Hello,

We run measuring rooms for moulders and stampers, on their sites, with our own machines. We pay for every repair ourselves. Our operators still check most parts by hand under a microscope. We want to replace that with an automatic vision measuring machine: a camera that measures parts on a motorised stage under program control. We would take about 200 a year.

It must measure over 300 x 200 mm in plan and 200 mm in height, and carry 25 kg of parts and fixtures. At 20 °C the error should stay within 3 + L/200 µm in plan and 6 + L/200 µm in height (L in mm). It should travel at 200 mm/s or more in plan and 80 mm/s in height. We need light from above and from below, magnification set by the program from 0.8 to 4 times, and at least 75 mm free between the optics and the plane in focus.

The rooms have 220 V, 50 Hz and no compressed air. Please stay within 600 W. The machine has to pass a door 950 mm wide and 1,900 mm high, and work in a bay 1,300 mm wide and 1,400 mm deep with everything at full travel. Our lifts take 500 kg. The computer stands on its own desk.

One technician with hand tools must be able to change any motor or the camera without taking the stage off. An emergency stop must halt all motion, and the optics must not drop on the part.

We are aiming at a price of about 22,000 euros. We understand you have machining, sheet metal and welding in house, and the usual suppliers of castings, mouldings, stone, optics, electronics and motion parts.

Regards,
Head of equipment

The designer's answer:

**What has to move, and what has to stand still**

The error limit sets the layout. In plan I have 3 µm plus 1 µm for each 200 mm, so the frame must be stiff, thermally slow and free of cabinet twist. The 25 kg load is the other half: it sits anywhere on the stage, at either end of travel.

First choice: move the work or the camera. A camera that moves in plan needs a lower lamp that follows it exactly. If the work moves, camera and lamp stay on one fixed vertical axis, and only the camera's height changes. I move the work in X and Y and the camera in Z.

Second choice: a bridge or one rear column. The table grows to 886 mm wide over its covers, so it sweeps 1,194 mm between its buffers. Bridge legs outside that would almost fill the 1,300 mm bay and need more stone. One column behind the stage leaves the front and both sides open for loading. The price is a cantilever: the optical axis stands 187 mm ahead of the Z rails.

**Stone, and how it stands**

Base and column are granite, bought lapped, with bonded inserts. The base is 500 x 981.5 x 90 mm, and its lapped top seats the Y rails directly. A cast iron frame would need a pattern, ageing and grinding before it was as good. The two stones weigh 131 and 82 kg. The base rests on three mounts, so a twisted cabinet can't twist it. Two more mounts sit 0.3 mm clear under the front corners as steadies. The cabinet is welded steel tube closed with 1.5 mm sheet.

**Stage**

With no compressed air, air bearings are out. Size 15 profile rails with four carriages per axis do the job at a fraction of the cost. The Y rails are 384 mm apart on the stone. For X I turn the guides over: the carriages stand on the saddle and the 820 mm rails hang under the table. With fixed rails the saddle would have to be as long as they are, and the table's 57 mm deep side covers would run into it.

Load at the worst place: 250 N on the glass edge at the end of X acts 378 mm from the saddle's centre. The nearer pair of carriages sees 250 x (378 + 192)/384 = 371 N from it, against 11.4 kN for one carriage.

Saddle and table are 6061 plate, 18 and 24 mm thick. Each is roughed, left to spring and skimmed, because a rail bolted to a bowed seat copies the bow. The glass is 456 x 326 x 10 mm on four levelling screws. The table's 432 x 302 mm window leaves room for the 50 mm beam over the whole travel.

**One drive, three times**

All axes share a 12 x 5 mm ground ball screw, driven directly through a disc coupling. At 3,000 rpm it gives 250 mm/s. Belts are cheaper but springy, and linear motors don't fit the price. The fixed end has a matched angular-contact pair; the far end's 608 bearing floats in its support. Sharing these parts also keeps our customer's spares shelf short.

- **Y:** a 200 W motor gives 0.64 N m, so 2π x 0.64 x 0.9/0.005 = 724 N. Saddle, table and work come to an estimated 70 kg, so the thrust is worth about 10 m/s² before friction and the rotor's own inertia. The lower lamp occupies the centre, so the screw lies 136 mm to one side. At rated thrust that puts 724 x 136/340 = 290 N sideways on each end's carriages, which they carry easily.
- **X:** 100 W gives 362 N for about 52 kg.
- **Z:** 100 W gives 362 N. The slide is an estimated 7 kg, or 69 N. A ball screw runs back under that weight, so this motor has a spring brake.

Rubber buffers stop each nut 4 mm past its stroke; the limit sensors trip at 1 mm.

Position comes from a 0.5 µm glass scale on each axis, not from the screw, so heat in the screw doesn't count. The scales move and the read heads stand on the carrier below, which keeps the head cables out of one moving joint. The heads hang on slotted plates at the carriers' edges, to be set from the side.

**Optics and head**

The lens is a bought 0.7 to 4.5 times zoom with a C-mount camera. Two split clamps, milled from bar, hold it on the Z slide. A small stepper turns the zoom ring through 24:72 gears, and a flag gives it a home position. The ring light's underside is 87 mm above focus. The moving optics hide in a sheet sleeve that runs in a liner inside the fixed shroud, so it passes no open edge.

At 200 machines a year every cover is laser-cut, bent or rolled where its shape asks for it, and welded where corners must close. Moulds for a head 698 mm tall would never pay back.

**Cables and stopping**

X cables cross the Y travel in a chain lying on its side under the way cover. Camera, light and zoom cables cross the Z travel in a second chain, then go down a duct behind the column. Both chains bend at 55 mm, nearly eight times the thickest cable's 7 mm.

The stop button has two contacts. One drops the contactor and sets the Z brake; the other opens the drives' safe torque off inputs, on which they brake their motors, and the controller's stop input, which cuts the zoom stepper.

**Putting it together and getting back in**

Column and base are dowelled and bolted on the surface table, then slung on to the cabinet. The electrics, the column's cladding and the head's back plate go on next, then the Y axis. Table, X guides and saddle are built upside down on the bench, set on the saddle feet and turned about one dowel until X is square to Y. Then come the Z unit, optics and the other covers.

For repairs, the Y motor lies under a hatch that starts 189.5 mm behind the optical axis. With the stage pushed forward to its buffer, its rear edge is at 184 mm, so the hatch lifts out. The X motor is behind the front cover. The Z motor and camera are behind the shroud, held by four M4 screws. The brake leaves with the Z motor, so the slide must be propped first. The zoom stepper also needs the ring light and sleeve off. The Y read head is the slow one: the skirt must slide off first.

**Check against the brief**

- Measuring range 300 x 200 x 200 mm: met. A 200 mm part passes under the shroud, which is 207 mm above the glass.
- 25 kg: met for the guides. As a beam across its 444 mm span, the glass sees 250 x 444/4 over 326 x 10²/6, about 5 MPa, and sags about 0.24 mm. Float glass bears about 7 MPa under lasting load, so a load spread over its width passes. The full load on a small foot, worst at the middle of a long edge, isn't shown: its stress has to be worked out before release, the glass made thicker if that is too high, and the result tested.
- Error: missed for tall, heavy work; for the rest to be tested, after mapping. The X scale can be 354 mm from the measured point, so one arc second of yaw costs 1.7 µm. With the full load at the glass's edge and the table at the end of X, I estimate that this edge dips by some hundredths of a millimetre. I expect tall, heavy work to miss the limit. So the table must become stiffer; its thickness has to be worked out from the tilt that the limit allows on 200 mm tall work, less what the carriages yield. The head must rise with it, as only 7 mm is spare under the shroud. There is no temperature sensor, so the room must hold 20 °C.
- Speed: met by the drives, 250 mm/s in plan and 100 mm/s in height.
- Light from both sides, 0.7 to 4.5 times, 87 mm free: met. The zoom ring's torque is to be tested.
- 220 V: met. 600 W: not shown. Motors and supplies add up to 540 W of rated output; at a typical 85% efficiency they would draw 540/0.85 = 635 W. So the controller must keep the axes from working at full power together, and the draw is to be measured.
- Compressed air: none needed.
- Computer: on its own desk, joined through two Ethernet sockets in the rear wall.
- Door: met, about 889 mm wide and 1,652 mm high over screw heads.
- Bay: met, about 1,197 mm wide at the buffers and 1,234 mm deep over the controls, which leaves 166 mm for the plugs behind.
- 500 kg: met as drawn, to be checked again with the changes. The specification is 415 kg, which is my sum of estimates, so the first machine gets weighed. The stiffer table and the higher head have to fit in the 85 kg left.
- Motor and camera changes with the stage in place: met.
- Emergency stop: provided. Stopping distance and any sag of the Z axis are to be tested.
- Price: not costed; parts and work have to be added up against the 22,000 euros before release. The single column, rolling guides, shared drive and untooled covers serve it.

Hazards remain. No guard keeps a hand from under the descending ring light. Bumper strips round the ring light's rim, clear of its LEDs, and under the sleeve must open the stop circuit at a touch, and give further than the slide takes to stop; below the ring light, 87 - 75 = 12 mm is free for them, and the stopping test must show that this is enough. At the X buffers the side covers stay 25.5 mm from the X drive's ends on the saddle's front ledge, which leaves room for a finger; with the stage 20 mm narrower on each side they would come within 5.5 mm. A finger could still reach in through the 13 mm slot above the deck, or from below where the stage overhangs the skirt. If the bay has side walls, the stage at its buffers comes within (1,300 - 1,197)/2, about 51 mm, of them, which can crush a hand. So can the 81 mm left between the stage's back and the column's cladding. Both gaps stay open: the stage covers need edges that stop it at a touch, or the gaps need guards, and the model has neither yet. Please tell us whether your bays have side walls. The risk assessment must judge all of these.

The model that follows doesn't have the bumper strips, the stage's touch edges or guards, or the stiffer table with its higher head yet. We won't release it for building until all of these are in: the strips and the edges or guards protect your operators' hands, the table your error limit.

design.py (build123d, millimetres) builds the pieces and their assembly, and ends with product, the parts list, where each made piece names the folder of its shop programs. Its other words: bodies: what moves as one, the first standing still; joins: how the copies of a body hold; joints: a tree, each at 0 in the pose drawn; stops: copies that meet at the end of a range; couples: gears, screws, belts and cables; cables: drawn only; order: each copy with the way it comes from, and how far; show: about six seconds of the product at work; carries: the load of its use; yearly: how many are made in a year; spec: the ratings, loads, sizes and flows of such a product; drives: what moves each axis; tools: tool points with their payload; unit: two parts of one bought reducer or screw; tolerances: datums, sizes and fits that matter, by piece. Part 1 of 5:

FILE: design.py
"""Automatic vision measuring machine: granite base and column, glass XY stage, zoom camera on Z."""
import functools
import math

from build123d import *


# The origin lies on the floor, under the optical axis.
UP, DOWN, LEFT, RIGHT, FRONT, BACK = (0, 0, 1), (0, 0, -1), (-1, 0, 0), (1, 0, 0), (0, -1, 0), (0, 1, 0)
STANDS, HANGS = (Align.CENTER, Align.CENTER, Align.MIN), (Align.CENTER, Align.CENTER, Align.MAX)
SIDES = (-1, 1)

# Sheet and fasteners
T = 1.5  # covers; also their inside bend radius
ROOT = 4  # from a flange's outer face to the edge of its plate
RELIEF = 2
LEAD_IN = 0.5
PITCH = {2.5: 0.45, 3: 0.5, 4: 0.7, 5: 0.8, 6: 1, 8: 1.25, 10: 1.5, 12: 1.75, 16: 2}
CLEAR = {2.5: 2.9, 3: 3.4, 4: 4.5, 5: 5.5, 6: 6.6, 8: 9, 10: 11, 12: 13.5, 16: 17}
SINK = {3: 6.5, 4: 7.5, 5: 9.5, 6: 11, 10: 17.5}
CAP_HEAD = {2.5: (4.5, 2), 3: (5.5, 2.5), 4: (7, 3), 5: (8.5, 4), 6: (10, 5), 8: (13, 6), 10: (16, 8), 12: (18, 10)}  # ISO 4762: head, key
BUTTON_HEAD = {3: (5.7, 1.65, 2), 4: (7.6, 2.2, 2.5), 5: (9.5, 2.75, 3)}  # ISO 7380: head, height, key
CLINCH = {3: (4.2, 6.3, 1.5), 4: (5.4, 7.9, 2), 5: (6.4, 8.7, 2)}  # hole, body, height
DOWEL_D, DOWEL_L, DOWEL_PRESS, DOWEL_SLIP = 6, 16, 5.98, 6.05  # ISO 2338 m6: pressed into one piece, a slip fit in the other
DOWEL_POSITION = 0.02  # of the two holes of a dowel pair to each other
DOWEL_DEEP, DOWEL_PROUD = 11, 6
SPADE = (6.3, 0.8, 10)  # IEC 61210 flat tab
BITE = 0.03  # of a set screw's cup point
FINGER_GAP = 25  # ISO 13854

# Travel
X_TRAVEL, Y_TRAVEL, Z_TRAVEL = 300, 200, 200
TRIP, OVERRUN = 1, 4  # from the end of a stroke to its limit sensor and to its buffer
WORKING_DISTANCE = 90

# Cabinet, about its own middle
CAB_W, CAB_L, CAB_Y, CAB_TOP = 710, 1110, 95, 490
LEG_Z, APRON_Z, LEG_FACE, LEG_SLOPE, FRONT_SLOPE, RECESS = 78, 110, 80, 31, 40, 6
LEG, LEG_WALL, TUBE_H, TUBE_WALL, TUBE_R = 40, 3, 60, 2, 4  # frame tubes
FRAME_X, FRAME_Y = CAB_W / 2 - T, CAB_L / 2 - T
LEG_X, LEG_Y = FRAME_X - LEG / 2, FRAME_Y - LEG / 2
NUT_PLATE = 16  # thickness of the M16 thread plates
FLOOR_Z, FLOOR_RIM = 120, 20
FOOT_D, FOOT_CONE, FOOT_HEX, FOOT_STEM = 96, 26, 12, 120
CASTOR_X, CASTOR_Y, CASTOR_TRAIL, WHEEL_D, WHEEL_W, WHEEL_Z = 252, 412, 30, 75, 32, 47.5
CASTOR_PLATE_W, CASTOR_PLATE_T, CASTOR_TOP, CASTOR_HOLES = 90, 8, 4, (70, 56)
DOOR_Y, DOOR_Z, DOOR_L, DOOR_H, DOOR_GAP = 69, 305, 870, 266, 2
LATCH_PITCH, LATCH_Z, LATCH_BEZEL, LATCH_BODY = 522, 403, (36, 48), (28, 36)
HOOK_L, KEEPER, LATCH_CATCH, LATCH_TAPER = 700, (14, 50, 6), 5, 0.2
GUARD_X, GUARD_Z, GUARD_FLANGE, GUARD_SCREW_Z = 320.5, (199, 423), 30, (230, 392)  # screwed covers behind the doors
STRAP_W, STRAP_T, STRAP_PITCH = 20, 3, 820
VENT = (60, 5)  # floor slots
SOCKET_Z, INLET_X, LAN_X, FAN_X, FAN, FAN_HOLES = 320, -180, (-20, 20), 180, 80, 71.5  # rear wall
INLET_CUT, INLET_HOLES, LAN_D = (28, 32), 38, 22.5  # IEC 60320 C14 inlet with a fuse drawer
WALL_Y = CAB_Y + CAB_L / 2 - RECESS  # outer face of the rear wall

# Electrics plate
PLATE_W, PLATE_L, PLATE_Y, PLATE_T, PLATE_POST = 500, 730, 195, 2, 12
PLATE_Z = FLOOR_Z + PLATE_POST + PLATE_T
PLATE_HOLES = [(s * 235, y) for s in SIDES for y in (-345, 0, 345)]
EAR = 6  # from a unit's end to its screw
SERVO_DRIVE, SERVO_DRIVE_AT = (150, 40, 130), [(130, y) for y in (200, 270, 340)]
CONTROLLER, CONTROLLER_AT = (190, 120, 36), (-125, 270)
SUPPLY, SUPPLY_AT = (130, 98, 30), [(130, 60), (130, -80)]
FILTER, FILTER_AT = (70, 50, 30), (-150, 490)
SERVO_PORTS = [(x, 0) for x in (-54, -18, 18, 54)] + [(0, 13), (-36, 13)]  # mains, motor, command, encoder, brake, safe torque off
CONTROLLER_PORTS = [(x, y) for y in (-40, 0, 40) for x in range(-72, 73, 24)]
SUPPLY_PORTS = [(-45, 0), (45, -25), (45, 0), (45, 25)]
FILTER_PORTS = [(-20, 0), (20, 0)]
PORT = (18, 12, 10)
DIN_L, DIN_AT, DIN_HOLES = 250, (100, 490), 230  # EN 60715 rail, 35 x 7.5
BREAKER, CONTACTOR, TERMINALS = (36, 80, 68), (45, 76, 80), (80, 60, 42)
BREAKER_X, CONTACTOR_X, TERMINALS_X = 20, 78, 158
EARTH_AT, TAG_D, TAG_T, LOCK_WASHER = (-215, 430), 12, 1, (9.2, 5.1, 1.2)
BOARD, BOARD_T, BOARD_AT, BOARD_HOLES, BOARD_HOLE, BOARD_POST = (120, 90), 1.6, (-125, 60), (110, 80), 3.2, 8
BOARD_PORTS = {"power": (-51, 5), "serial": (-51, -14), "ring": (51, 0), "lamp": (4, -37)}

# Granite
BASE_W, BASE_FRONT, BASE_Z, BASE_H = 500, -367, 515, 90
BASE_TOP = BASE_Z + BASE_H
BEARER_Y, MOUNT_X, MOUNT_D, MOUNT_SEAT, MOUNT_POCKET = (-250, 375), 200, 60, 4, 68
# The stone stands on three mounts, so that no twist of the cabinet reaches it; two more are set just clear under its front corners
MAIN_MOUNTS, STEADIES, STEADY_GAP = [(0, BEARER_Y[0])] + [(s * MOUNT_X, BEARER_Y[1]) for s in SIDES], [(s * MOUNT_X, BEARER_Y[0]) for s in SIDES], 0.3
MOUNTS = MAIN_MOUNTS + STEADIES
BEARER_TOP = CAB_TOP - TUBE_H + LEG
HOLD_X, HOLD_HOLE, HOLD_PAD, HOLD_WASHER = 100, 17, (30, 11, 6), (30, 10.5, 2.5)  # bolts on rubber pads keep the stone on its mounts
HOLD_DOWNS = [(s * HOLD_X, y) for y in BEARER_Y for s in SIDES]
COLUMN_W, NOSE_Y, COLUMN_TOP, STONE_GAP, DUCT = 160, 223, 1265, 8, 45
TOE_Y, TOE_SCREW_X, HATCH_SCREW_Y, THROAT_SCREW_Y = 410, 50, 430, 463  # the toe reaches past the column's centre of mass
COLUMN_BOLTS, COLUMN_GRIP, COLUMN_WASHER = [(s * 50, y) for s in SIDES for y in (510, 586)], 72, (24, 13, 2.5)
COLUMN_DOWEL_Y, COLUMN_DOWEL_D, COLUMN_DOWEL_L = (445, 585), 10, 40
LAMP_D, LAMP_L, LAMP_RISE, LAMP_FLANGE, LAMP_FLANGE_T, LAMP_PCD = 60, 120, 35, 108, 6, 96
CABLE_HOLE_X, CABLE_HOLE_D = -95, 44

# Skirt
SKIRT_W, SKIRT_FRONT, SKIRT_L, SKIRT_H, SKIRT_R = 750, -537, 1200, 185, 20
SKIRT_REAR = SKIRT_FRONT + SKIRT_L
CHIN_Y, CHIN_Z, CHIN_LIP = 58, 60, 39
OPENING_W, OPENING_Y = 410, -497
SKIRT_FLANGE, SKIRT_SCREW_Y, SKIRT_BACK_X, SKIRT_BACK_Z = 55, (-400, 400), 359, (40, 145)
SKIRT_HOLE, SKIRT_KEY_HOLE = 7, 13.5  # wide, so that the skirt is set to the granite
GUSSET_Y, GUSSET_TOP, GUSSET_FOOT, CLAD_PLAY = (-360, -90, 180, 450), 120, 50, 2.5
CONTROL_Z, ISOLATOR_X, START_X, STOP_X, CONTROL_HOLE = 597, 188, 255, 325, 22.5  # IEC 60947-5-1 panel holes
KEY_W, KEY_SPAN = 3.2, 24.1  # IEC 60947-5-1 notch, which keeps an operator from turning
ISOLATOR_BOX, BOX_WALL, BOX_FLOOR, BOX_LID, BOX_SCREWS, GLAND_PITCH = (56, 52, 80), 2.5, 2, 6, (46, 42), 24
TRAY_W, TRAY_FRONT, TRAY_Z, TRAY_RIM, TRAY_DROP, TRAY_SCREW_X, TRAY_SCREW_Z = 424, -505, 628, 43, 58, 150, 583
WAY_W, WAY_FRONT, WAY_REAR, WAY_T, WAY_POST = 344, OPENING_Y + 2, 453, 3, 65
WAY_Z = BASE_TOP + WAY_POST
WAY_SEAM, WAY_EYE = 189, LAMP_FLANGE + 6
WAY_POSTS = [(s * 80, y) for y in (-345, -200, 150) for s in SIDES] + [(-10, 215), (80, 215)]  # the last but one stands clear of the Y chain
WAY_SCREWS = WAY_POSTS[2:]  # the front pair only props the cover
HATCH_SCREWS, THROAT_SCREWS = ([(s * TOE_SCREW_X, y) for s in SIDES] for y in (HATCH_SCREW_Y, THROAT_SCREW_Y))

# Size 15 guides
RAIL_W, RAIL_H, RAIL_WAIST, RAIL_PITCH, RAIL_SINK = 15, 15, 11, 60, 5.3
GUIDE_H, BLOCK_GAP, BLOCK_W, BLOCK_L, BLOCK_STEEL, BLOCK_HOLES, BLOCK_DEEP = 28, 4.3, 34, 61.4, 39.4, 26, 5
DATUM = 2  # height of the shoulder that a rail or block lies against
Y_RAIL_X, Y_RAIL_L, Y_BLOCK_Y = 192, 640, 170
RAIL_PIN_Y, RAIL_PIN_PROUD = 270, 3.5  # the right Y rail lies against two pins; the left one is set parallel to it with a dial gauge
X_RAIL_Y, X_RAIL_L = 195, 820
Z_RAIL_X, Z_RAIL_L, Z_RAIL_Z, Z_BLOCK_Z = 62, 440, 1188, (1050, 1200)

# Saddle
FOOT_Z = BASE_TOP + GUIDE_H
SHOE_L, SHOE_IN, SHOE_OUT, SHOE_H, RIB_W, RIB_H, SHOE_GRIP = 430, 21, 56, 29, 16, 44, 11.5
SADDLE_Z, SADDLE_T, SADDLE_W, SADDLE_FRONT, SADDLE_REAR = FOOT_Z + RIB_H, 18, 452, -307, 262
SADDLE_TOP = SADDLE_Z + SADDLE_T
LEDGE_W, LEDGE_Y = 520, -247  # the front ledge carries the X drive; behind it a finger's gap stays to the stage sides
SADDLE_WINDOW, SADDLE_SCREW_Y, HEAD_SINK = (260, 300), (-130, -45, 45, 130), 6.5
SQUARING_HOLE = 7  # the saddle turns about one dowel in the right foot until X is square to Y; its screws are reached through the table's window
CABLE_WAY_Y, CABLE_WAY_D, BUSH_WALL = -234, 28, 2
FRONT_HOLE_X, FRONT_HOLE_Z = (-90, -10), 7  # tapped, for a gauge holder
BOND_AT, BOND_LOOP_X = (-60, -227), 105  # earth tags of saddle and table, on bare metal, and the braid between them

# Table
STAGE_W, STAGE_FRONT, STAGE_REAR, STAGE_TOP, STAGE_H, STAGE_R = 886, -329, 288, 745, 57, 15  # at the buffers its sides stay a finger's gap from the X drive
TABLE_Z = SADDLE_TOP + GUIDE_H - DATUM
TABLE_T = STAGE_TOP - TABLE_Z
TABLE_FRONT, TABLE_LAP, TABLE_POCKET, TABLE_POCKET_X = -242, 8, (150, 330, 14), 328
GLASS_L, GLASS_W, GLASS_T, GLASS_R, LEDGE = 456, 326, 10, 6, 12
GLASS_SCREWS = [(a * (GLASS_L - LEDGE) / 2, b * (GLASS_W - LEDGE) / 2) for a in SIDES for b in SIDES]  # under its corners
GLASS_CLAMPS = [(s * GLASS_L / 2, -62, -s * 90) for s in SIDES] + [(s * 165, GLASS_W / 2, 0) for s in SIDES]
GLASS_CLAMP_R, GLASS_CLAMP_T, GLASS_CLAMP_SCREW = 20, 6, 10
EDGE_SCREW_Y, EDGE_SCREW_Z, CORNER_SCREW = (-214, 0, 214), 7, 10
REAR_SCREW_X = (-350, 0, 350)
STAGE_RETURN = 12  # lower edges
LOCK_W, LOCK_H, LOCK_T, LOCK_SCREW_Z, LOCK_PARK_Y = 130, 76, 4, 733, -343  # transit lock
LOCK_REACH = HATCH_SCREW_Y - STAGE_REAR - Y_TRAVEL / 2

# Ball screw drives, along z from the fixed bearing's shoulder
SCREW_D, LEAD, JOURNAL_D, JOURNAL_L, END_D, END_L, TAIL_L = 12, 5, 10, 30, 8, 12, 10
NUT_D, NUT_L, NUT_FLANGE_D, NUT_FLANGE_T, NUT_FLATS, NUT_PCD = 24, 40, 40, 10, 30, 32
NUT_BORE = NUT_D + 1  # the nut floats in its housing, and its screws are tightened last, once the axis has centred it
PAIR_D, PAIR_L, PAIR_SHOULDER, SPACER_D, SPACER_L, LOCK_NUT_L = 26, 16, 21, 14, 5, 8  # two 7000 bearings
TAIL_BEARING_D, TAIL_BEARING_L = 22, 7  # 608
CAP_D, CAP_T, CAP_SPIGOT, CAP_PCD, CAP_RECESS = 42, 5, 2, 34, 1
CAP_GAP = 0.7  # under the flange, so that the spigot clamps the outer rings of the narrowest matched pair
BUFFER_D, BUFFER_T, SHAFT_ROOM = 24, 8, 14  # 90 Shore A; a buffer has 5 of stroke before any steel meets
WELL, BRACKET_FLOOR, WELL_R, BRACKET_SCREW_Z = (-57, -20), 6, 6.5, (-50.5, -26.5)
COUPLING_Z, COUPLING_L = -56, 25
TAIL_W, TAIL_BODY, TAIL_EAR, TAIL_LIP, TAIL_SCREW_X = 56, 30, 10, 4, 22.5
HOUSING_L, HOUSING_BACK, HOUSING_REACH, HOUSING_TOP, HOUSING_SCREW_Y, HOUSING_SCREW_Z = 30, 17, 35, 25, 18.5, (7, 23)
HOUSING_DOWEL_Y, Z_HOUSING_W = 10, 48
# servo frames: flange, pilot, bolt circle, screw, flange thickness, shaft, shaft length, axis height, bracket width, bracket top, coupling,
# the heel of the tail support, which takes a crash at peak thrust, and the bracket's screws. The large bracket has no dowels: it is
# run into line with the Y guide, and its inserts keep their distance in the stone.
SMALL = dict(flange=40, pilot=30, pcd=46, screw=4, plate=6, shaft=8, reach=25, axis=22, width=50, top=21, coupling=20, heel=TAIL_L, bolt=4, dowels=SIDES)
LARGE = dict(flange=60, pilot=50, pcd=70, screw=5, plate=8, shaft=11, reach=30, axis=32, width=64, top=30, coupling=26, heel=23, bolt=6, dowels=())
SHAFT_TIP = -JOURNAL_L - END_L - 2
NUT_MIN = CAP_SPIGOT + CAP_T + BUFFER_T
X_SCREW_X, Z_SCREW_Z = -123, 1375

# Scales, limit sensors and cable chains
# Each scale lies against a milled edge on elastic tape and is fixed at its middle only, so that it keeps the expansion of glass.
# Each read head hangs on a slotted plate at the edge of its carrier, and is set or changed from outside while it reads.
READ_HEAD, READ_HEAD_HOLES, READ_HEAD_LIFT, SCALE, SCALE_SEAT = (40, 16, 18), 28, 6, (8, 3), 22
HEAD_PLATE_W, HEAD_PLATE_T, HEAD_PLATE_DROP, HEAD_PLATE_SET = 42, 3, {"X": 9, "Y": 18, "Z": 9}, 1
HEAD_HOLE_Z = READ_HEAD_LIFT + READ_HEAD[2] / 2
SENSOR, SENSOR_HOLES, FORK = (26, 13, 4), 19, (7, 18)
FLAG_L, FLAG_FOOT, FLAG_BLADE, FLAG_HOLES, FLAG_HOLE_Y = 24, 14, 15, 14, 9
LANE_H = GUIDE_H - DATUM
X_LIMIT_Y, Y_LIMIT_X, Z_LIMIT_X, Z_FLAG_Z, Z_HEAD_Z = 224, -220, 94, 1045, 1180
# The chains bend at 7.5 diameters of their thickest cable or more; the Y chain lies on its side under the way cover
CHAIN_W, CHAIN_H, CHAIN_R, CHAIN_END, CHAIN_ROLL, CHAIN_TAB, CHAIN_WALL, CHAIN_HOLE_PITCH = 38, 20, 55, 110, 80, 28, 3, 14
Y_CHAIN_Y, Y_CHAIN_Z, Z_CHAIN_X, Z_CHAIN_Z = 215, BASE_TOP + 21, -100, 1340
CHAIN_BRACKET_T, ANCHOR_L, ANCHOR_FOOT, ANCHOR_HOLES = 3, 40, 28, 24
Y_CHAIN_X = SHOE_IN - Y_RAIL_X + CHAIN_BRACKET_T + CHAIN_H + 2 * CHAIN_R

# Z unit
Z_BASE_W, Z_BASE_Z, Z_BASE_L, Z_BASE_T, Z_FLOOR, Z_CHANNEL = 236, 965, 500, 38, 18, 90
Z_BOLTS, Z_BOLT_SINK = [(s * 33, z) for s in SIDES for z in (1000, 1130, 1235)], 10.5
Z_WINDOW, Z_WINDOW_Z = (26, 60), 1120
Z_RIB_Y = NOSE_Y - Z_BASE_T
SLIDE_BACK = Z_RIB_Y - LANE_H
SLIDE_Z, SLIDE_L, SLIDE_T, SLIDE_SINK = 1010, 230, 14, 5.5
SLIDE_FRONT = SLIDE_BACK - SLIDE_T
CHAIN_POST = SLIDE_FRONT - Z_RIB_Y + 2 * CHAIN_R

# Optics
LENS_Z, LENS_D, RING_Z, RING_D, RING_H, RING_COLLAR_D, RING_COLLAR_H = 880, 35, 877, 100, 31, 46, 9
RING_SCREW_Z, RING_GROOVE_D, RING_GROOVE_W = RING_H + 4, 33, 3.1  # the ring light's set screws stand in a groove of the lens
LENS_L, ZOOM_RING_Z, ZOOM_RING_D, ZOOM_RING_L, ZOOM_TURN, CAMERA = 285, 1000, 40, 25, 240, (29, 29, 42)
C_MOUNT_D, C_MOUNT_PITCH, C_MOUNT_L = 25.4, 25.4 / 32, 4  # C-mount, 1 inch x 32
CLAMP_Z, CLAMP_W, CLAMP_T, CLAMP_SLIT, CLAMP_CAP, CLAMP_SCREW_X, CLAMP_ROOT_X = (1035, 1120), 60, 20, 1, 22, 24, 18
MODULE, GEAR_TEETH, PINION_TEETH, BACKLASH, GEAR_FACE, PINION_FACE, HUB_L = 1, 72, 24, 0.05, 6, 8, 8
GEAR_HUB_D, PINION_HUB_D, GEAR_Z = 52, 16, 1015
ZOOM_X = MODULE * (GEAR_TEETH + PINION_TEETH) / 2
STEPPER, STEPPER_L, STEPPER_PILOT, STEPPER_HOLES, STEPPER_SHAFT, STEPPER_REACH = 28, 32, 22, 23, 5, 20  # NEMA 11
STEPPER_FLAT = 2
CLAMP_GROOVE, CLAMP_WINDOW, CLAMP_WINDOW_Y = CLAMP_W + 0.2, (36, 64), 88  # both clamps lie against one wall of a groove in the slide
ZOOM_PLATE_T, ZOOM_PLATE_SCREWS = 3, [(24, 52), (24, 112)]  # clear of the gear, so that the mesh is set last
# The zoom homes on a flag that darkens its sensor over the last 15 degrees of one end only
ZOOM_FLAG_R, ZOOM_FLAG_W, ZOOM_FLAG_H, ZOOM_FLAG_HOLES = 45, 16, 9, [(30.5, s * 4) for s in SIDES]
ZOOM_FLAG_TURN = 90 + ZOOM_TURN / 2 - 5
SLEEVE_W, SLEEVE_FACE, SLEEVE_FRONT, SLEEVE_FACET, SLEEVE_Z = 184, 140, -56, 47, 931
SLEEVE_H, SLEEVE_FLANGE, SLEEVE_SCREW_X, SLEEVE_SCREW_Z, RING_LEAD_AT = 145, 22, 102, (1022, 1066), (-22, 32)
SLEEVE_POST, SLEEVE_GAP, SLEEVE_BACK_H, GROMMET_HOLE = 10, 3, 75, 12
SLEEVE_REAR = SLIDE_FRONT - SLEEVE_POST
Z_DOWN = LENS_Z - WORKING_DISTANCE - STAGE_TOP  # brings the focus on to the glass

# Head shroud
HEAD_POST, HEAD_POSTS = 95, [(s * 76, 1440) for s in SIDES]  # stays from the Z base
HEAD_W, HEAD_FACE, HEAD_Z, HEAD_H, HEAD_FRONT, HEAD_REAR = 264, 184, 952, 698, -89, NOSE_Y + HEAD_POST + T
HEAD_R, FACET_R, HEAD_CREST = 1350, 1855, 88
HEAD_SCREW_X, HEAD_SCREW_Y = 112, 300
LINER_TOP, LINER_REAR = 1100, SLEEVE_REAR - 7  # the sleeve stays in the liner over the whole stroke
BACK_WINDOW_W, BACK_WINDOWS, BACK_FLANGE = 172, [(967, 1275), (1470, 1570)], 30
BACK_TAB_Z, BACK_TAB, BACK_TAB_Y = (1030, 1220), 50, 300

# Column cladding and hood
CLAD_W, CLAD_FRONT, CLAD_REAR, CLAD_Z, CLAD_TOP, CLAD_R, THROAT_Z, THROAT_R = 220, 475, 661, 660, 1270, 12, 962, 100
CLAD_SCREW_Y, CLAD_SCREW_Z = 648, (770, 900, 1030, 1160)
LID_FLANGE, LID_POSTS = 22, [(s * 50, z) for s in SIDES for z in (760, 1180)]
THROAT_EAR_H, THROAT_EAR_X, THROAT_EAR_Z = 28, 97, 978
STONE_REAR = CLAD_REAR - T - DUCT
TIE_RAIL, TIE_RAIL_Z, TIE_POST_X, TIE_POST = (212, 20), (700, 1050), 65, 10
TIE_POSTS = [(s * TIE_POST_X, z) for z in TIE_RAIL_Z for s in SIDES]
HOOD_W, HOOD_TOP, HOOD_KNEE, HOOD_REAR = 216, 1645, 342, 645
HOOD_FLANGE, HOOD_SCREW_X, HOOD_SCREW_Z = 22, 96, (1495, 1600)


def frame(origin, z_dir, x_dir=None):
    return Plane(origin, x_dir=x_dir, z_dir=z_dir).location


def spot(place, *point):
    """Where a point of a placed piece lies."""
    return (place * Pos(*point)).position


def square(a, b=None):
    return [(i * a / 2, j * (b or a) / 2) for i in SIDES for j in SIDES]


def circle_of(pcd, count=4, start=45):
    return [(pcd / 2 * math.cos(a), pcd / 2 * math.sin(a)) for a in (math.radians(start + k * 360 / count) for k in range(count))]


def rail_holes(length):
    count = (length - 12) // RAIL_PITCH + 1
    return [(k - (count - 1) / 2) * RAIL_PITCH for k in range(count)]


def thread_length(travel):
    return NUT_MIN + travel + 2 * OVERRUN + NUT_L + BUFFER_T + TAIL_LIP


def motor_face(size):
    return SHAFT_TIP - size["reach"]


def bracket_holes(size):
    x = size["width"] / 2 - 4 - WELL_R
    return [(s * x, z) for s in SIDES for z in BRACKET_SCREW_Z], [(s * x, sum(BRACKET_SCREW_Z) / 2) for s in size["dowels"]]


# Each drive: its place, servo frame, motor length, thread length and the nut's place on the thread
Y_NUT = NUT_MIN + OVERRUN + Y_TRAVEL / 2
DRIVES = {
    "X": dict(at=frame((X_SCREW_X, TABLE_FRONT - HOUSING_REACH, SADDLE_TOP + SMALL["axis"]), RIGHT, BACK), size=SMALL, motor=70,
              thread=thread_length(X_TRAVEL), nut=NUT_MIN + OVERRUN + X_TRAVEL / 2),
    "Y": dict(at=frame((Y_RAIL_X - SHOE_IN - HOUSING_REACH, Y_NUT + NUT_FLANGE_T + HOUSING_L / 2, BASE_TOP + LARGE["axis"]), FRONT, RIGHT), size=LARGE, motor=80,
              thread=thread_length(Y_TRAVEL), nut=Y_NUT),
    "Z": dict(at=frame((0, NOSE_Y - Z_FLOOR - SMALL["axis"], Z_SCREW_Z), DOWN, RIGHT), size=SMALL, motor=110,
              thread=thread_length(Z_TRAVEL), nut=NUT_MIN + OVERRUN + Z_TRAVEL - Z_DOWN),
}
Z_HOUSING_TOP = NOSE_Y - Z_FLOOR - SMALL["axis"] - SLIDE_BACK
TAIL_MID = (TAIL_L - TAIL_LIP) / 2
HOUSINGS = {a: d["at"] * Pos(0, 0, d["nut"] + NUT_FLANGE_T) for a, d in DRIVES.items()}

# Guides, read heads, limit sensors, flags and chains: x along the travel, z away from the face that carries them
Y_RAILS = [frame((s * Y_RAIL_X, 0, BASE_TOP), UP, BACK) for s in SIDES]
X_RAILS = [frame((0, s * X_RAIL_Y, SADDLE_TOP + GUIDE_H), DOWN, RIGHT) for s in SIDES]
Z_RAILS = [frame((s * Z_RAIL_X, Z_RIB_Y + DATUM, Z_RAIL_Z), FRONT, UP) for s in SIDES]
Y_BLOCKS = [rail * Pos(s * Y_BLOCK_Y, 0, 0) for rail in Y_RAILS for s in SIDES]
X_BLOCKS = [rail * Pos(s * Y_RAIL_X, 0, 0) for rail in X_RAILS for s in SIDES]
Z_BLOCKS = [rail * Pos(z - Z_RAIL_Z, 0, 0) for rail in Z_RAILS for z in Z_BLOCK_Z]
X_SCALE_Y, Y_SCALE_X, Z_SCALE_X = (edge - READ_HEAD[1] / 2 for edge in (SADDLE_REAR, BASE_W / 2, Z_BASE_W / 2))
HEADS = {"X": Pos(0, X_SCALE_Y, SADDLE_TOP), "Y": frame((Y_SCALE_X, 0, BASE_TOP), UP, FRONT), "Z": frame((Z_SCALE_X, Z_RIB_Y, Z_HEAD_Z), FRONT, DOWN)}
FLAGS = {"X": Pos(0, X_LIMIT_Y, SADDLE_TOP), "Y": frame((Y_LIMIT_X, 0, BASE_TOP), UP, BACK), "Z": frame((Z_LIMIT_X, Z_RIB_Y, Z_FLAG_Z), FRONT, UP)}
STROKES = {"X": (-X_TRAVEL / 2, X_TRAVEL / 2), "Y": (-Y_TRAVEL / 2, Y_TRAVEL / 2), "Z": (-Z_DOWN, Z_TRAVEL - Z_DOWN)}
LIMITS = {a: [FLAGS[a] * Pos(end + s * (FLAG_L / 2 + TRIP), 0, 0) for s, end in zip(SIDES, STROKES[a])] for a in "XYZ"}
CHAINS = {"Y": frame((Y_CHAIN_X, Y_CHAIN_Y, Y_CHAIN_Z), LEFT, BACK), "Z": frame((Z_CHAIN_X, Z_RIB_Y, Z_CHAIN_Z), FRONT, UP)}
MOVING_ENDS = {"Y": CHAINS["Y"] * Pos(0, 0, 2 * CHAIN_R + CHAIN_H) * Rot(180, 0, 0), "Z": CHAINS["Z"] * Pos(0, 0, 2 * CHAIN_R)}
CHAIN_HOLES = [-CHAIN_END - CHAIN_TAB / 2 + s * CHAIN_HOLE_PITCH / 2 for s in SIDES]
ANCHOR_AT = Vector(Y_CHAIN_X, Y_CHAIN_Y - CHAIN_END - CHAIN_TAB / 2, BASE_TOP)
ANCHOR_SCREWS = [ANCHOR_AT + (ANCHOR_FOOT - 10, s * ANCHOR_HOLES / 2, 0) for s in SIDES]
ZOOM_SENSOR = frame((0, ZOOM_FLAG_R, CLAMP_Z[0]), DOWN, RIGHT)
ZOOM_FLAG = Location((0, 0, GEAR_Z), (0, 0, ZOOM_FLAG_TURN))

# Datum pins, by their tops: for the front X blocks, for the right Y rail, and in front of the Y tail support
X_PINS = [Vector(s * Y_RAIL_X, (BLOCK_W + DOWEL_D) / 2 - X_RAIL_Y, SADDLE_TOP + DOWEL_PROUD) for s in SIDES]
Y_PINS = [Vector(Y_RAIL_X + (RAIL_W + DOWEL_D) / 2, s * RAIL_PIN_Y, BASE_TOP + RAIL_PIN_PROUD) for s in SIDES]
Y_PINS += [spot(DRIVES["Y"]["at"], 0, DOWEL_PROUD - LARGE["axis"], DRIVES["Y"]["thread"] + LARGE["heel"] + DOWEL_D / 2)]


def bed_holes(axis):
    """Thread size and mouth of each hole that an axis needs in the piece that carries its drive; then its dowels."""
    d = DRIVES[axis]
    screws, dowels = bracket_holes(d["size"])
    holes = [(d["size"]["bolt"], spot(d["at"], x, -d["size"]["axis"], z)) for x, z in screws]
    holes += [(4, spot(d["at"], s * TAIL_SCREW_X, -d["size"]["axis"], d["thread"] + TAIL_MID)) for s in SIDES]
    holes += [(3, spot(place, s * SENSOR_HOLES / 2, 0, 0)) for place in LIMITS[axis] for s in SIDES]
    return holes, [spot(d["at"], x, -d["size"]["axis"], z) for x, z in dowels]


def head_plate_holes(axis):
    return [spot(HEADS[axis], s * READ_HEAD_HOLES / 2, READ_HEAD[1] / 2, -HEAD_PLATE_DROP[axis]) for s in SIDES]


def flag_holes(axis):
    return [spot(FLAGS[axis], s * FLAG_HOLES / 2, FLAG_HOLE_Y, LANE_H) for s in SIDES]


def block_holes(blocks):
    return [spot(block, x, y, GUIDE_H) for block in blocks for x, y in square(BLOCK_HOLES)]


def housing_holes(axis, height=HOUSING_SCREW_Y):
    return [spot(HOUSINGS[axis], HOUSING_REACH, height, z) for z in HOUSING_SCREW_Z]


# Bonded inserts in the granite: thread, mouth, outward direction and depth
BASE_INSERTS = (
    [(4, spot(rail, x, 0, 0), UP, 12) for rail in Y_RAILS for x in rail_holes(Y_RAIL_L)]
    + [(size, point, UP, max(12, 3 * size)) for size, point in bed_holes("Y")[0]]
    + [(4, Vector(x, y, BASE_TOP), UP, 12) for x, y in WAY_POSTS + circle_of(LAMP_PCD, 3, 90)]
    + [(4, point, UP, 12) for point in ANCHOR_SCREWS]
    + [(4, point, RIGHT, 12) for point in head_plate_holes("Y")]
    + [(5, Vector(s * TRAY_SCREW_X, BASE_FRONT, TRAY_SCREW_Z), FRONT, 14) for s in SIDES]
    + [(10, Vector(x, y, BASE_Z), DOWN, 30) for x, y in HOLD_DOWNS]
)
COLUMN_INSERTS = (
    [(12, Vector(x, y, BASE_TOP), DOWN, 32) for x, y in COLUMN_BOLTS]
    + [(10, Vector(x, NOSE_Y, z), FRONT, 24) for x, z in Z_BOLTS]
    + [(5, Vector(s * COLUMN_W / 2, BACK_TAB_Y, z), (s, 0, 0), 14) for s in SIDES for z in BACK_TAB_Z]
    + [(5, Vector(x, STONE_REAR, z), BACK, 14) for x, z in LID_POSTS]
    + [(4, Vector(x, STONE_REAR, z), BACK, 12) for x, z in TIE_POSTS]
    + [(5, Vector(x, y, WAY_Z), UP, 16) for x, y in HATCH_SCREWS + THROAT_SCREWS]
)


# Features that many pieces share
def block(x, y, z, mode=Mode.ADD):
    """A box between two values on each axis."""
    with Locations((min(x), min(y), min(z))):
        Box(abs(x[1] - x[0]), abs(y[1] - y[0]), abs(z[1] - z[0]), align=Align.MIN, mode=mode)


def disc(d, z0, z1, mode=Mode.ADD):
    with Locations((0, 0, min(z0, z1))):
        Cylinder(d / 2, abs(z1 - z0), align=STANDS, mode=mode)


def drilled(points, face, d, depth, lead_in=0):
    """Holes whose mouths lie at points, in a face that looks along face."""
    with Locations(*[frame(p, face) for p in points]):
        Cylinder(d / 2, depth, align=HANGS, mode=Mode.SUBTRACT)
        if lead_in:
            Cone(d / 2, d / 2 + lead_in, lead_in, align=HANGS, mode=Mode.SUBTRACT)


def tapped(points, face, size, depth):
    """Blind threads, drilled three pitches deeper than they are tapped."""
    drilled(points, face, size, depth)
    drilled(points, face, size - PITCH[size], depth + 3 * PITCH[size])


def counterbored(points, face, size, depth, sink):
    drilled(points, face, CLEAR[size], depth)
    drilled(points, face, SINK[size], sink)


def outline(plane, points, radii=None):
    """A closed outline; radii rounds the corners of the given numbers."""
    with BuildSketch(plane) as sketch:
        Polygon(*points, align=None)
        for k, radius in (radii or {}).items():
            fillet(sketch.vertices().sort_by_distance(Vector(points[k]))[0], radius)
    return sketch.sketch


def folded(plane, points, radii=None, t=T):
    """The section of a sheet folded along points, with the metal on their left. radii: inside radii other than its thickness t."""
    face = [Vector(p) for p in points]
    ways = [(b - a).normalized() for a, b in zip(face, face[1:])]
    lefts = [Vector(-w.Y, w.X) for w in ways]
    mitres = [lefts[0], *((a + b) / (1 + a.dot(b)) for a, b in zip(lefts, lefts[1:])), lefts[-1]]
    back = [p + m * t for p, m in zip(face, mitres)]
    rounds = {}
    for k in range(1, len(face) - 1):
        inside, turns_left = (radii or {}).get(k, t), ways[k - 1].cross(ways[k]).Z > 0
        rounds[k], rounds[-1 - k] = inside + t * turns_left, inside + t * (not turns_left)
    return outline(plane, [(p.X, p.Y) for p in face + back[::-1]], rounds)


def flange(start, end, out, way, length, root=ROOT):
    """A square flange whose outer corner runs from start to end; the sheet leaves its plate along out and turns toward way."""
    plane, run = Plane(start, x_dir=out, z_dir=Vector(out).cross(Vector(way))), Vector(end) - Vector(start)
    extrude(folded(plane, [(-root, 0), (0, 0), (0, length)]), amount=run.length, dir=run.normalized())


def keyed_hole(plane, depth):
    """A panel hole for an operator, with its notch toward the plane's y."""
    with BuildSketch(plane) as hole:
        Circle(CONTROL_HOLE / 2)
        Rectangle(KEY_W, KEY_SPAN - CONTROL_HOLE / 2, align=(Align.CENTER, Align.MIN))
    extrude(hole.sketch, amount=-depth, mode=Mode.SUBTRACT)


def teeth(count):
    """The outline of a 20 degree involute gear with a tooth on +x."""
    pitch = MODULE * count / 2
    base, root, tip = pitch * math.cos(math.radians(20)), pitch - 1.25 * MODULE, pitch + MODULE

    def roll(r):
        angle = math.acos(min(base / r, 1))
        return math.tan(angle) - angle

    def half(r):
        return (math.pi * MODULE / 2 - BACKLASH) / (2 * pitch) + roll(pitch) - roll(r)

    def polar(r, a):
        return r * math.cos(a), r * math.sin(a)

    step, radii = 2 * math.pi / count, (root, pitch - 0.2 * MODULE, tip)
    edges = []
    for a in (k * step for k in range(count)):
        edges += [
            Edge.make_three_point_arc(*[polar(r, a - half(r)) for r in radii]),
            Edge.make_three_point_arc(polar(tip, a - half(tip)), polar(tip, a), polar(tip, a + half(tip))),
            Edge.make_three_point_arc(*[polar(r, a + half(r)) for r in radii[::-1]]),
            Edge.make_three_point_arc(polar(root, a + half(root)), polar(root, a + step / 2), polar(root, a + step - half(root))),
        ]
    return Face(Wire(edges))


# Cabinet
LEG_L, LONG_RAIL_L, CROSS_RAIL_L = CAB_TOP - LEG_Z - NUT_PLATE, 2 * (FRAME_Y - LEG), 2 * (FRAME_X - LEG)


def tube_section(plane, w, h, wall):
    with BuildSketch(plane) as section:
        RectangleRounded(w, h, TUBE_R)
        RectangleRounded(w - 2 * wall, h - 2 * wall, TUBE_R - wall, mode=Mode.SUBTRACT)
    return section.sketch


def make_leg():
    with BuildPart() as leg:
        extrude(tube_section(Plane.XY, LEG, LEG, LEG_WALL), amount=LEG_L)
    return leg.part


def make_bottom_rail():
    with BuildPart() as rail:
        extrude(tube_section(Plane.XZ, LEG, TUBE_H, TUBE_WALL), amount=LONG_RAIL_L / 2, both=True)
    return rail.part


def make_top_rail():
    with BuildPart() as rail:
        extrude(tube_section(Plane.XZ, LEG, TUBE_H, TUBE_WALL), amount=LONG_RAIL_L / 2, both=True)
        drilled([(0, y, TUBE_H / 2) for y in SKIRT_SCREW_Y], UP, SKIRT_HOLE, TUBE_WALL)
        drilled([(0, y, -TUBE_H / 2) for y in SKIRT_SCREW_Y], DOWN, SKIRT_KEY_HOLE, TUBE_WALL)  # for the screw's head and key
    return rail.part


def make_cross_rail():
    with BuildPart() as rail:
        extrude(tube_section(Plane.YZ, LEG, TUBE_H, TUBE_WALL), amount=CROSS_RAIL_L / 2, both=True)
    return rail.part


def make_bearer():
    with BuildPart() as bearer:
        extrude(tube_section(Plane.YZ, TUBE_H, LEG, TUBE_WALL), amount=CROSS_RAIL_L / 2, both=True)
        drilled([(x, 0, LEG / 2) for x in (-MOUNT_X, 0, MOUNT_X)], UP, CLEAR[16], TUBE_WALL)
        drilled([(s * HOLD_X, 0, LEG / 2) for s in SIDES], UP, HOLD_HOLE, LEG)
    return bearer.part


def make_thread_plate():
    with BuildPart() as plate:
        with BuildSketch():
            RectangleRounded(LEG, LEG, TUBE_R)
        extrude(amount=NUT_PLATE)
        drilled([(0, 0, NUT_PLATE)], UP, 16, NUT_PLATE)
    return plate.part


def make_castor_plate():
    with BuildPart() as plate:
        Box(2 * LEG_X, CASTOR_PLATE_W, CASTOR_PLATE_T, align=HANGS)
        drilled([(s * CASTOR_X + x, y, 0) for s in SIDES for x, y in square(*CASTOR_HOLES)], UP, 8, CASTOR_PLATE_T)
    return plate.part


def make_cabinet_floor():  # a tray between the bottom rails
    side = CROSS_RAIL_L / 2 - 0.5
    with BuildPart() as floor:
        extrude(folded(Plane.XZ, [(-side, FLOOR_RIM), (-side, 0), (side, 0), (side, FLOOR_RIM)]), amount=LONG_RAIL_L / 2 - RECESS - 0.5, both=True)
        with BuildSketch():
            with Locations((0, -320)), GridLocations(VENT[0] + 20, 3 * VENT[1], 5, 5):  # air inlet
                SlotOverall(*VENT)
            with Locations(*[(x, y + PLATE_Y - CAB_Y) for x, y in PLATE_HOLES]):
                Circle(7.1 / 2)  # M5 clinch standoffs
            with Locations(*square(2 * CASTOR_X, 2 * CASTOR_Y)), Locations(*square(*CASTOR_HOLES)):
                Circle(CLEAR[10] / 2)  # clear the tips of the castor screws
            with Locations(*[(s * TOE_SCREW_X, LOCK_PARK_Y - LOCK_REACH - CAB_Y) for s in SIDES]):
                Circle(CLINCH[5][0] / 2)  # the transit lock is parked here
        extrude(amount=T, mode=Mode.SUBTRACT)
    return floor.part


def make_side_wall():
    toe, heel = CAB_L / 2 - LEG_FACE, CAB_L / 2 - LEG_FACE - LEG_SLOPE
    with BuildPart() as wall:
        with BuildSketch(Plane.YZ):
            Polygon((-FRAME_Y, LEG_Z), (-toe, LEG_Z), (-heel, APRON_Z), (heel, APRON_Z), (toe, LEG_Z), (FRAME_Y, LEG_Z),
                    (FRAME_Y, CAB_TOP), (-FRAME_Y, CAB_TOP), align=None)
            with Locations((DOOR_Y, DOOR_Z)):
                RectangleRounded(DOOR_L, DOOR_H, 2, mode=Mode.SUBTRACT)
        extrude(amount=T / 2, both=True)
    return wall.part


def end_wall():
    """Two pilasters with a shallow panel between them."""
    side, toe, heel = CAB_W / 2, CAB_W / 2 - LEG_FACE, CAB_W / 2 - LEG_FACE - FRONT_SLOPE
    section = folded(Plane.XY.offset(LEG_Z), [(-side, 0), (-toe, 0), (-heel, RECESS), (heel, RECESS), (toe, 0), (side, 0)])
    extrude(section, amount=CAB_TOP - LEG_Z)
    extrude(outline(Plane.XZ, [(-toe, LEG_Z), (toe, LEG_Z), (heel, APRON_Z), (-heel, APRON_Z)]), amount=2 * RECESS, both=True, mode=Mode.SUBTRACT)


def make_front_wall():
    with BuildPart() as wall:
        end_wall()
    return wall.part


def make_rear_wall():
    with BuildPart() as wall:
        end_wall()
        with BuildSketch(Plane.XZ):
            with Locations((-INLET_X, SOCKET_Z)):
                RectangleRounded(*INLET_CUT, 2)
                with GridLocations(INLET_HOLES, 1, 2, 1):
                    Circle(CLINCH[3][0] / 2)
            with Locations(*[(-x, SOCKET_Z) for x in LAN_X]):
                Circle(LAN_D / 2)
            with Locations((-FAN_X, SOCKET_Z)):
                with GridLocations(1, 8, 1, 8):  # finger-proof outlet
                    SlotOverall(58, 4.5)
                with Locations(*square(FAN_HOLES)):
                    Circle(CLEAR[4] / 2)
        extrude(amount=2 * RECESS, both=True, mode=Mode.SUBTRACT)
    return wall.part


def make_door():
    with BuildPart() as door:
        with BuildSketch(Plane.YZ):
            RectangleRounded(DOOR_L - 2 * DOOR_GAP, DOOR_H - 2 * DOOR_GAP, 2)
            with Locations(*[(s * LATCH_PITCH / 2, LATCH_Z - DOOR_Z) for s in SIDES]):
                Rectangle(LATCH_BODY[0] + 0.4, LATCH_BODY[1] + 0.4, mode=Mode.SUBTRACT)
        extrude(amount=T)
    return door.part


def make_door_hook():  # hangs the door on the bottom rail
    with BuildPart() as hook:
        extrude(folded(Plane.XZ, [(-LEG - 2, -9), (-LEG - 2, 0), (0, 0), (0, 25)]), amount=HOOK_L / 2, both=True)
    return hook.part


def make_latch_keeper():
    with BuildPart() as keeper:
        with BuildSketch():
            RectangleRounded(*KEEPER[:2], 1)
        extrude(amount=-KEEPER[2])
    return keeper.part


def make_guard_strap():  # stands between the top and the bottom rail
    foot = FLOOR_Z + TUBE_H
    with BuildPart() as strap:
        block((-STRAP_T, 0), (-STRAP_W / 2, STRAP_W / 2), (foot, CAB_TOP - TUBE_H))
        drilled([(0, 0, z) for z in GUARD_SCREW_Z], RIGHT, 5, STRAP_T)
    return strap.part


def make_door_guard():  # a door opens by hand, but the electrics only with a key for these screws
    end = DOOR_L / 2 - DOOR_GAP
    with BuildPart() as guard:
        extrude(folded(Plane.XY.offset(GUARD_Z[0]), [(GUARD_FLANGE, end), (0, end), (0, -end), (GUARD_FLANGE, -end)]), amount=GUARD_Z[1] - GUARD_Z[0], dir=UP)
        drilled([(T, s * STRAP_PITCH / 2, z) for s in SIDES for z in GUARD_SCREW_Z], RIGHT, 7, T)
    return guard.part


def make_transit_lock():  # for shipping it ties the table's rear edge to the column's toe, with Y at its rear end and X in the middle
    with BuildPart() as lock:
        extrude(folded(Plane.YZ, [(0, LOCK_H), (0, 0), (LOCK_REACH + 12, 0)], t=LOCK_T), amount=LOCK_W / 2, both=True)
        drilled([(s * TOE_SCREW_X, LOCK_REACH, LOCK_T) for s in SIDES], UP, 6, LOCK_T)
        drilled([(s * TOE_SCREW_X, 0, LOCK_SCREW_Z - WAY_Z - WAY_T) for s in SIDES], FRONT, 6, LOCK_T)
        drilled([(0, 0, STAGE_TOP - EDGE_SCREW_Z - WAY_Z - WAY_T)], FRONT, 8, LOCK_T)  # clears a screw of the stage back
    return lock.part


def make_electrics_plate():
    with BuildPart() as plate:
        with BuildSketch():
            RectangleRounded(PLATE_W, PLATE_L, 6)
            with Locations(*PLATE_HOLES):
                Circle(CLEAR[5] / 2, mode=Mode.SUBTRACT)
            with Locations((0, -PLATE_Y)):
                with Locations(*UNIT_SCREWS, *DIN_SCREWS):
                    Circle(CLINCH[4][0] / 2, mode=Mode.SUBTRACT)
                with Locations(*BOARD_SCREWS):
                    Circle(CLINCH[3][0] / 2, mode=Mode.SUBTRACT)
                with Locations(EARTH_AT):
                    Circle(CLINCH[5][0] / 2, mode=Mode.SUBTRACT)
        extrude(amount=-PLATE_T)
    return plate.part


UNITS = [(SERVO_DRIVE, at) for at in SERVO_DRIVE_AT] + [(SUPPLY, at) for at in SUPPLY_AT] + [(CONTROLLER, CONTROLLER_AT), (FILTER, FILTER_AT)]
UNIT_SCREWS = [(x + s * (size[0] / 2 + EAR), y) for size, (x, y) in UNITS for s in SIDES]
DIN_SCREWS = [(DIN_AT[0] + s * DIN_HOLES / 2, DIN_AT[1]) for s in SIDES]
BOARD_SCREWS = [(BOARD_AT[0] + x, BOARD_AT[1] + y) for x, y in square(*BOARD_HOLES)]


def make_lighting_board():
    with BuildPart() as board:
        with BuildSketch():
            Rectangle(*BOARD)
            with Locations(*square(*BOARD_HOLES)):
                Circle(BOARD_HOLE / 2, mode=Mode.SUBTRACT)
        extrude(amount=BOARD_T)
    return board.part


# Skirt
SKIRT_PROFILE = [(SKIRT_REAR - T, SKIRT_H), (SKIRT_FRONT, SKIRT_H), (SKIRT_FRONT, CHIN_Z), (SKIRT_FRONT + CHIN_Y, 0), (SKIRT_FRONT + CHIN_Y + CHIN_LIP, 0)]


def make_skirt_deck():
    with BuildPart() as deck:
        extrude(folded(Plane.YZ, SKIRT_PROFILE, {1: SKIRT_R - T}), amount=SKIRT_W / 2 - T, both=True)
        block((-OPENING_W / 2, OPENING_W / 2), (OPENING_Y, SKIRT_REAR), (SKIRT_H - T, SKIRT_H), Mode.SUBTRACT)
        for x in (ISOLATOR_X, START_X, STOP_X):
            keyed_hole(Plane((x, SKIRT_FRONT, CONTROL_Z - CAB_TOP), x_dir=RIGHT, z_dir=FRONT), T)
    return deck.part


def skirt_side(s):
    """The outer face lies on x = 0; s is 1 on the right."""
    rear, lip = SKIRT_REAR - T, SKIRT_PROFILE[-1][0] + 1
    points = [(rear - ROOT, SKIRT_H), *SKIRT_PROFILE[1:4], (lip, 0), (lip, ROOT), (rear - ROOT, ROOT)]
    extrude(outline(Plane.YZ, points, {1: SKIRT_R, 2: 2 * T, 3: 2 * T}), amount=T, dir=(-s, 0, 0))
    flange((0, lip + RELIEF, 0), (0, rear - ROOT - RELIEF, 0), DOWN, (-s, 0, 0), SKIRT_FLANGE)
    flange((0, rear, ROOT + RELIEF), (0, rear, SKIRT_H - ROOT), BACK, (-s, 0, 0), 26)
    drilled([(s * (LEG_X - SKIRT_W / 2), CAB_Y + y, 0) for y in SKIRT_SCREW_Y], DOWN, CLINCH[5][0], T)
    drilled([(s * (SKIRT_BACK_X - SKIRT_W / 2), rear, z) for z in SKIRT_BACK_Z], BACK, CLINCH[4][0], T)


def make_skirt_side_right():
    with BuildPart() as side:
        skirt_side(1)
    return side.part


def make_skirt_side_left():
    with BuildPart() as side:
        skirt_side(-1)
    return side.part


def make_skirt_gusset():  # props the deck beside the opening
    high = SKIRT_H - 2 * T
    points = [(ROOT, 0), (GUSSET_FOOT, 0), (GUSSET_TOP, high - 15), (GUSSET_TOP, high), (0, high), (0, ROOT)]
    with BuildPart() as gusset:
        extrude(outline(Plane.XZ, points), amount=T / 2, both=True)
    return gusset.part


def make_skirt_back():  # its two tongues close the deck beside the column
    inner, outer = CLAD_W / 2 + CLAD_PLAY, OPENING_W / 2 - 0.5
    with BuildPart() as back:
        block((-SKIRT_W / 2, SKIRT_W / 2), (-T, 0), (0, SKIRT_H))
        block((-inner, inner), (-T, 0), (CLAD_Z - CAB_TOP - CLAD_PLAY, SKIRT_H), Mode.SUBTRACT)
        for s in SIDES:
            block((s * inner, s * (outer + RELIEF)), (-T, 0), (SKIRT_H - ROOT, SKIRT_H), Mode.SUBTRACT)
            flange((s * inner, 0, SKIRT_H), (s * outer, 0, SKIRT_H), UP, FRONT, SKIRT_REAR - WAY_REAR - CLAD_PLAY)
        drilled([(s * SKIRT_BACK_X, 0, z) for s in SIDES for z in SKIRT_BACK_Z], BACK, 5, T)
    return back.part


def make_drip_tray():  # closes the deck's two slots in front of the granite, over the controls and their cables
    side, rear = TRAY_W / 2, BASE_FRONT - T
    with BuildPart() as tray:
        extrude(folded(Plane.YZ, [(TRAY_FRONT, TRAY_RIM), (TRAY_FRONT, 0), (rear, 0), (rear, -TRAY_DROP)]), amount=side - ROOT, both=True)
        for s in SIDES:
            flange((s * side, TRAY_FRONT + ROOT, 0), (s * side, rear - ROOT, 0), (s, 0, 0), UP, TRAY_RIM)
        drilled([(s * TRAY_SCREW_X, rear, TRAY_SCREW_Z - TRAY_Z) for s in SIDES], FRONT, 6, T)
    return tray.part


def way_sheet(front, rear):
    with BuildSketch() as sheet:
        with Locations((0, (front + rear) / 2)):
            RectangleRounded(WAY_W, rear - front, 4)
        with Locations(*[(x, y) for x, y in WAY_SCREWS if front < y < rear]):
            Circle(CLEAR[4] / 2, mode=Mode.SUBTRACT)
    return sheet.sketch


def make_way_cover():
    with BuildPart() as cover:
        extrude(way_sheet(WAY_FRONT, WAY_SEAM - 0.5), amount=WAY_T)
        disc(WAY_EYE, 0, WAY_T, Mode.SUBTRACT)  # for the lower lamp's beam; the lamp comes out through it
    return cover.part

def make_way_hatch():  # lifts out behind the stage to reach the Y servo and its coupling
    with BuildPart() as hatch:
        extrude(way_sheet(WAY_SEAM + 0.5, WAY_REAR), amount=WAY_T)
        drilled([(x, y, WAY_T) for x, y in HATCH_SCREWS], UP, 6, WAY_T)
    return hatch.part


# Saddle and table
def make_saddle_foot():
    origin, edge, scale_edge = Vector(Y_RAIL_X, 0, FOOT_Z), BLOCK_W / 2, Y_SCALE_X - SCALE[0] / 2 - Y_RAIL_X
    section = [(-SHOE_IN, 0), (edge, 0), (edge, -DATUM), (scale_edge, -DATUM), (scale_edge, 0), (SHOE_OUT, 0), (SHOE_OUT, SHOE_H), (RIB_W / 2, SHOE_H),
               (RIB_W / 2, RIB_H), (-RIB_W / 2, RIB_H), (-RIB_W / 2, SHOE_H), (-SHOE_IN, SHOE_H)]
    with BuildPart() as foot:
        extrude(outline(Plane.XZ, section), amount=SHOE_L / 2, both=True)
        counterbored([p - origin + (0, 0, SHOE_H) for p in block_holes(Y_BLOCKS[2:])], UP, 4, SHOE_H, SHOE_H - SHOE_GRIP)
        tapped([(0, y, RIB_H) for y in SADDLE_SCREW_Y], UP, 6, 16)
        drilled([(0, 0, RIB_H)], UP, DOWEL_PRESS, DOWEL_DEEP, LEAD_IN)
        tapped([p - origin for p in housing_holes("Y")], LEFT, 5, 15)
        drilled([p - origin for p in housing_holes("Y", HOUSING_DOWEL_Y)], LEFT, DOWEL_SLIP, DOWEL_DEEP, LEAD_IN)
        tapped([(-p.X - Y_RAIL_X, p.Y, -DATUM) for p in flag_holes("Y")], DOWN, 3, 8)
    return foot.part


def make_saddle():
    origin = Vector(0, 0, SADDLE_Z)
    holes, dowels = bed_holes("X")
    half = [(LEDGE_W / 2, SADDLE_FRONT), (LEDGE_W / 2, LEDGE_Y), (SADDLE_W / 2, LEDGE_Y), (SADDLE_W / 2, SADDLE_REAR)]
    screws = [(s * Y_RAIL_X, y, SADDLE_T) for s in SIDES for y in SADDLE_SCREW_Y]
    with BuildPart() as saddle:
        extrude(outline(Plane.XY, half + [(-x, y) for x, y in half[::-1]], dict.fromkeys(range(8), 3) | {2: 10, 5: 10}), amount=SADDLE_T)
        with BuildSketch():
            RectangleRounded(*SADDLE_WINDOW, 20)  # light path
            with Locations((-Y_RAIL_X, CABLE_WAY_Y)):
                Circle(CABLE_WAY_D / 2)
        extrude(amount=SADDLE_T, mode=Mode.SUBTRACT)
        counterbored([(p.X, p.Y, 0) for p in block_holes(X_BLOCKS)], DOWN, 4, SADDLE_T, HEAD_SINK)
        drilled(screws, UP, SQUARING_HOLE, SADDLE_T)
        drilled(screws, UP, SINK[6], HEAD_SINK)
        drilled([(Y_RAIL_X, 0, 0)], DOWN, DOWEL_SLIP, DOWEL_DEEP, LEAD_IN)
        drilled([(p.X, p.Y, SADDLE_T) for p in X_PINS], UP, DOWEL_PRESS, DOWEL_DEEP, LEAD_IN)
        drilled([p - origin for p in dowels], UP, DOWEL_SLIP, DOWEL_DEEP, LEAD_IN)
        drilled([p - origin for size, p in holes if size == 4], UP, 4, SADDLE_T)
        tapped([p - origin for size, p in holes if size == 3], UP, 3, 10)
        tapped([(*BOND_AT, SADDLE_T)], UP, 5, 12)
        tapped([p - origin for p in head_plate_holes("X")], BACK, 4, 12)
        tapped([(x, SADDLE_FRONT, FRONT_HOLE_Z) for x in FRONT_HOLE_X], FRONT, 5, 10)
    return saddle.part


def make_table():
    origin, side, rear = Vector(0, 0, TABLE_Z), STAGE_W / 2 - T, STAGE_REAR - T
    with BuildPart() as table:
        block((-side, side), (TABLE_FRONT, rear), (0, TABLE_T))
        with BuildSketch():
            RectangleRounded(GLASS_L - 2 * LEDGE, GLASS_W - 2 * LEDGE, 12)
        extrude(amount=TABLE_T, mode=Mode.SUBTRACT)
        with BuildSketch(Plane.XY.offset(TABLE_T)):  # rebate; the rear clamps push the glass against its front wall
            with Locations((0, 0.5)):
                RectangleRounded(GLASS_L + 1, GLASS_W + 1, GLASS_R + 0.5)
        extrude(amount=-GLASS_T - 1, mode=Mode.SUBTRACT)
        drilled([(x, y, TABLE_T) for x, y, _ in GLASS_CLAMPS], UP, 2 * GLASS_CLAMP_R + 1, GLASS_CLAMP_T)
        block((-side, side), (TABLE_FRONT, TABLE_FRONT + TABLE_LAP), (TABLE_T - T, TABLE_T), Mode.SUBTRACT)
        for s in SIDES:  # rail seats, each rail against the inner wall
            block((-side, side), (s * (X_RAIL_Y - RAIL_W / 2), s * (X_RAIL_Y + RAIL_W)), (0, DATUM), Mode.SUBTRACT)
        scale_edge = X_SCALE_Y - SCALE[0] / 2
        block((-side, side), (scale_edge, scale_edge + SCALE_SEAT), (0, DATUM), Mode.SUBTRACT)
        with BuildSketch():  # lightening pockets
            with GridLocations(2 * TABLE_POCKET_X, 1, 2, 1):
                RectangleRounded(*TABLE_POCKET[:2], 16)
        extrude(amount=TABLE_POCKET[2], mode=Mode.SUBTRACT)
        tapped([spot(rail, x, 0, 0) - origin for rail in X_RAILS for x in rail_holes(X_RAIL_L)], DOWN, 4, 12)
        tapped([p - origin for p in flag_holes("X")], DOWN, 3, 8)
        drilled([(x, y, 0) for x, y in GLASS_SCREWS], DOWN, 5, TABLE_T)
        tapped([spot(place, 0, GLASS_CLAMP_SCREW, 0) - origin for place in GLASS_CLAMP_PLACES], UP, 4, 10)
        tapped([p - origin for p in housing_holes("X")], FRONT, 5, 15)
        drilled([p - origin for p in housing_holes("X", HOUSING_DOWEL_Y)], FRONT, DOWEL_SLIP, DOWEL_DEEP, LEAD_IN)
        tapped([(*BOND_AT, 0)], DOWN, 5, 12)
        tapped([(s * TOE_SCREW_X, rear, LOCK_SCREW_Z - TABLE_Z) for s in SIDES], BACK, 5, 12)
        for s in SIDES:
            tapped([(s * side, y, TABLE_T - EDGE_SCREW_Z) for y in EDGE_SCREW_Y], (s, 0, 0), 3, 8)
        tapped([(x, rear, TABLE_T - EDGE_SCREW_Z) for x in REAR_SCREW_X], BACK, 3, 8)
    return table.part


GLASS_CLAMP_PLACES = [Location((x, y, STAGE_TOP - GLASS_CLAMP_T), (0, 0, turn)) for x, y, turn in GLASS_CLAMPS]


def make_glass_clamp():
    with BuildPart() as clamp:
        with BuildSketch():
            Circle(GLASS_CLAMP_R)
            Rectangle(2 * GLASS_CLAMP_R, GLASS_CLAMP_R, align=(Align.CENTER, Align.MIN), mode=Mode.INTERSECT)
        extrude(amount=GLASS_CLAMP_T)
        drilled([(0, GLASS_CLAMP_SCREW, GLASS_CLAMP_T)], UP, 5, GLASS_CLAMP_T)  # lets it slide up to the glass
        drilled([(0, GLASS_CLAMP_SCREW, GLASS_CLAMP_T)], UP, 9, 2.5)
    return clamp.part


def make_stage_front():
    section = [(TABLE_FRONT + TABLE_LAP - 0.3, 0), (STAGE_FRONT, 0), (STAGE_FRONT, -STAGE_H)]
    with BuildPart() as cover:
        extrude(folded(Plane.YZ, section, {1: STAGE_R - T}), amount=STAGE_W / 2, both=True)
        drilled([(s * (STAGE_W / 2 - CORNER_SCREW), STAGE_FRONT, CORNER_SCREW - STAGE_H) for s in SIDES], FRONT, 4, T)
    return cover.part
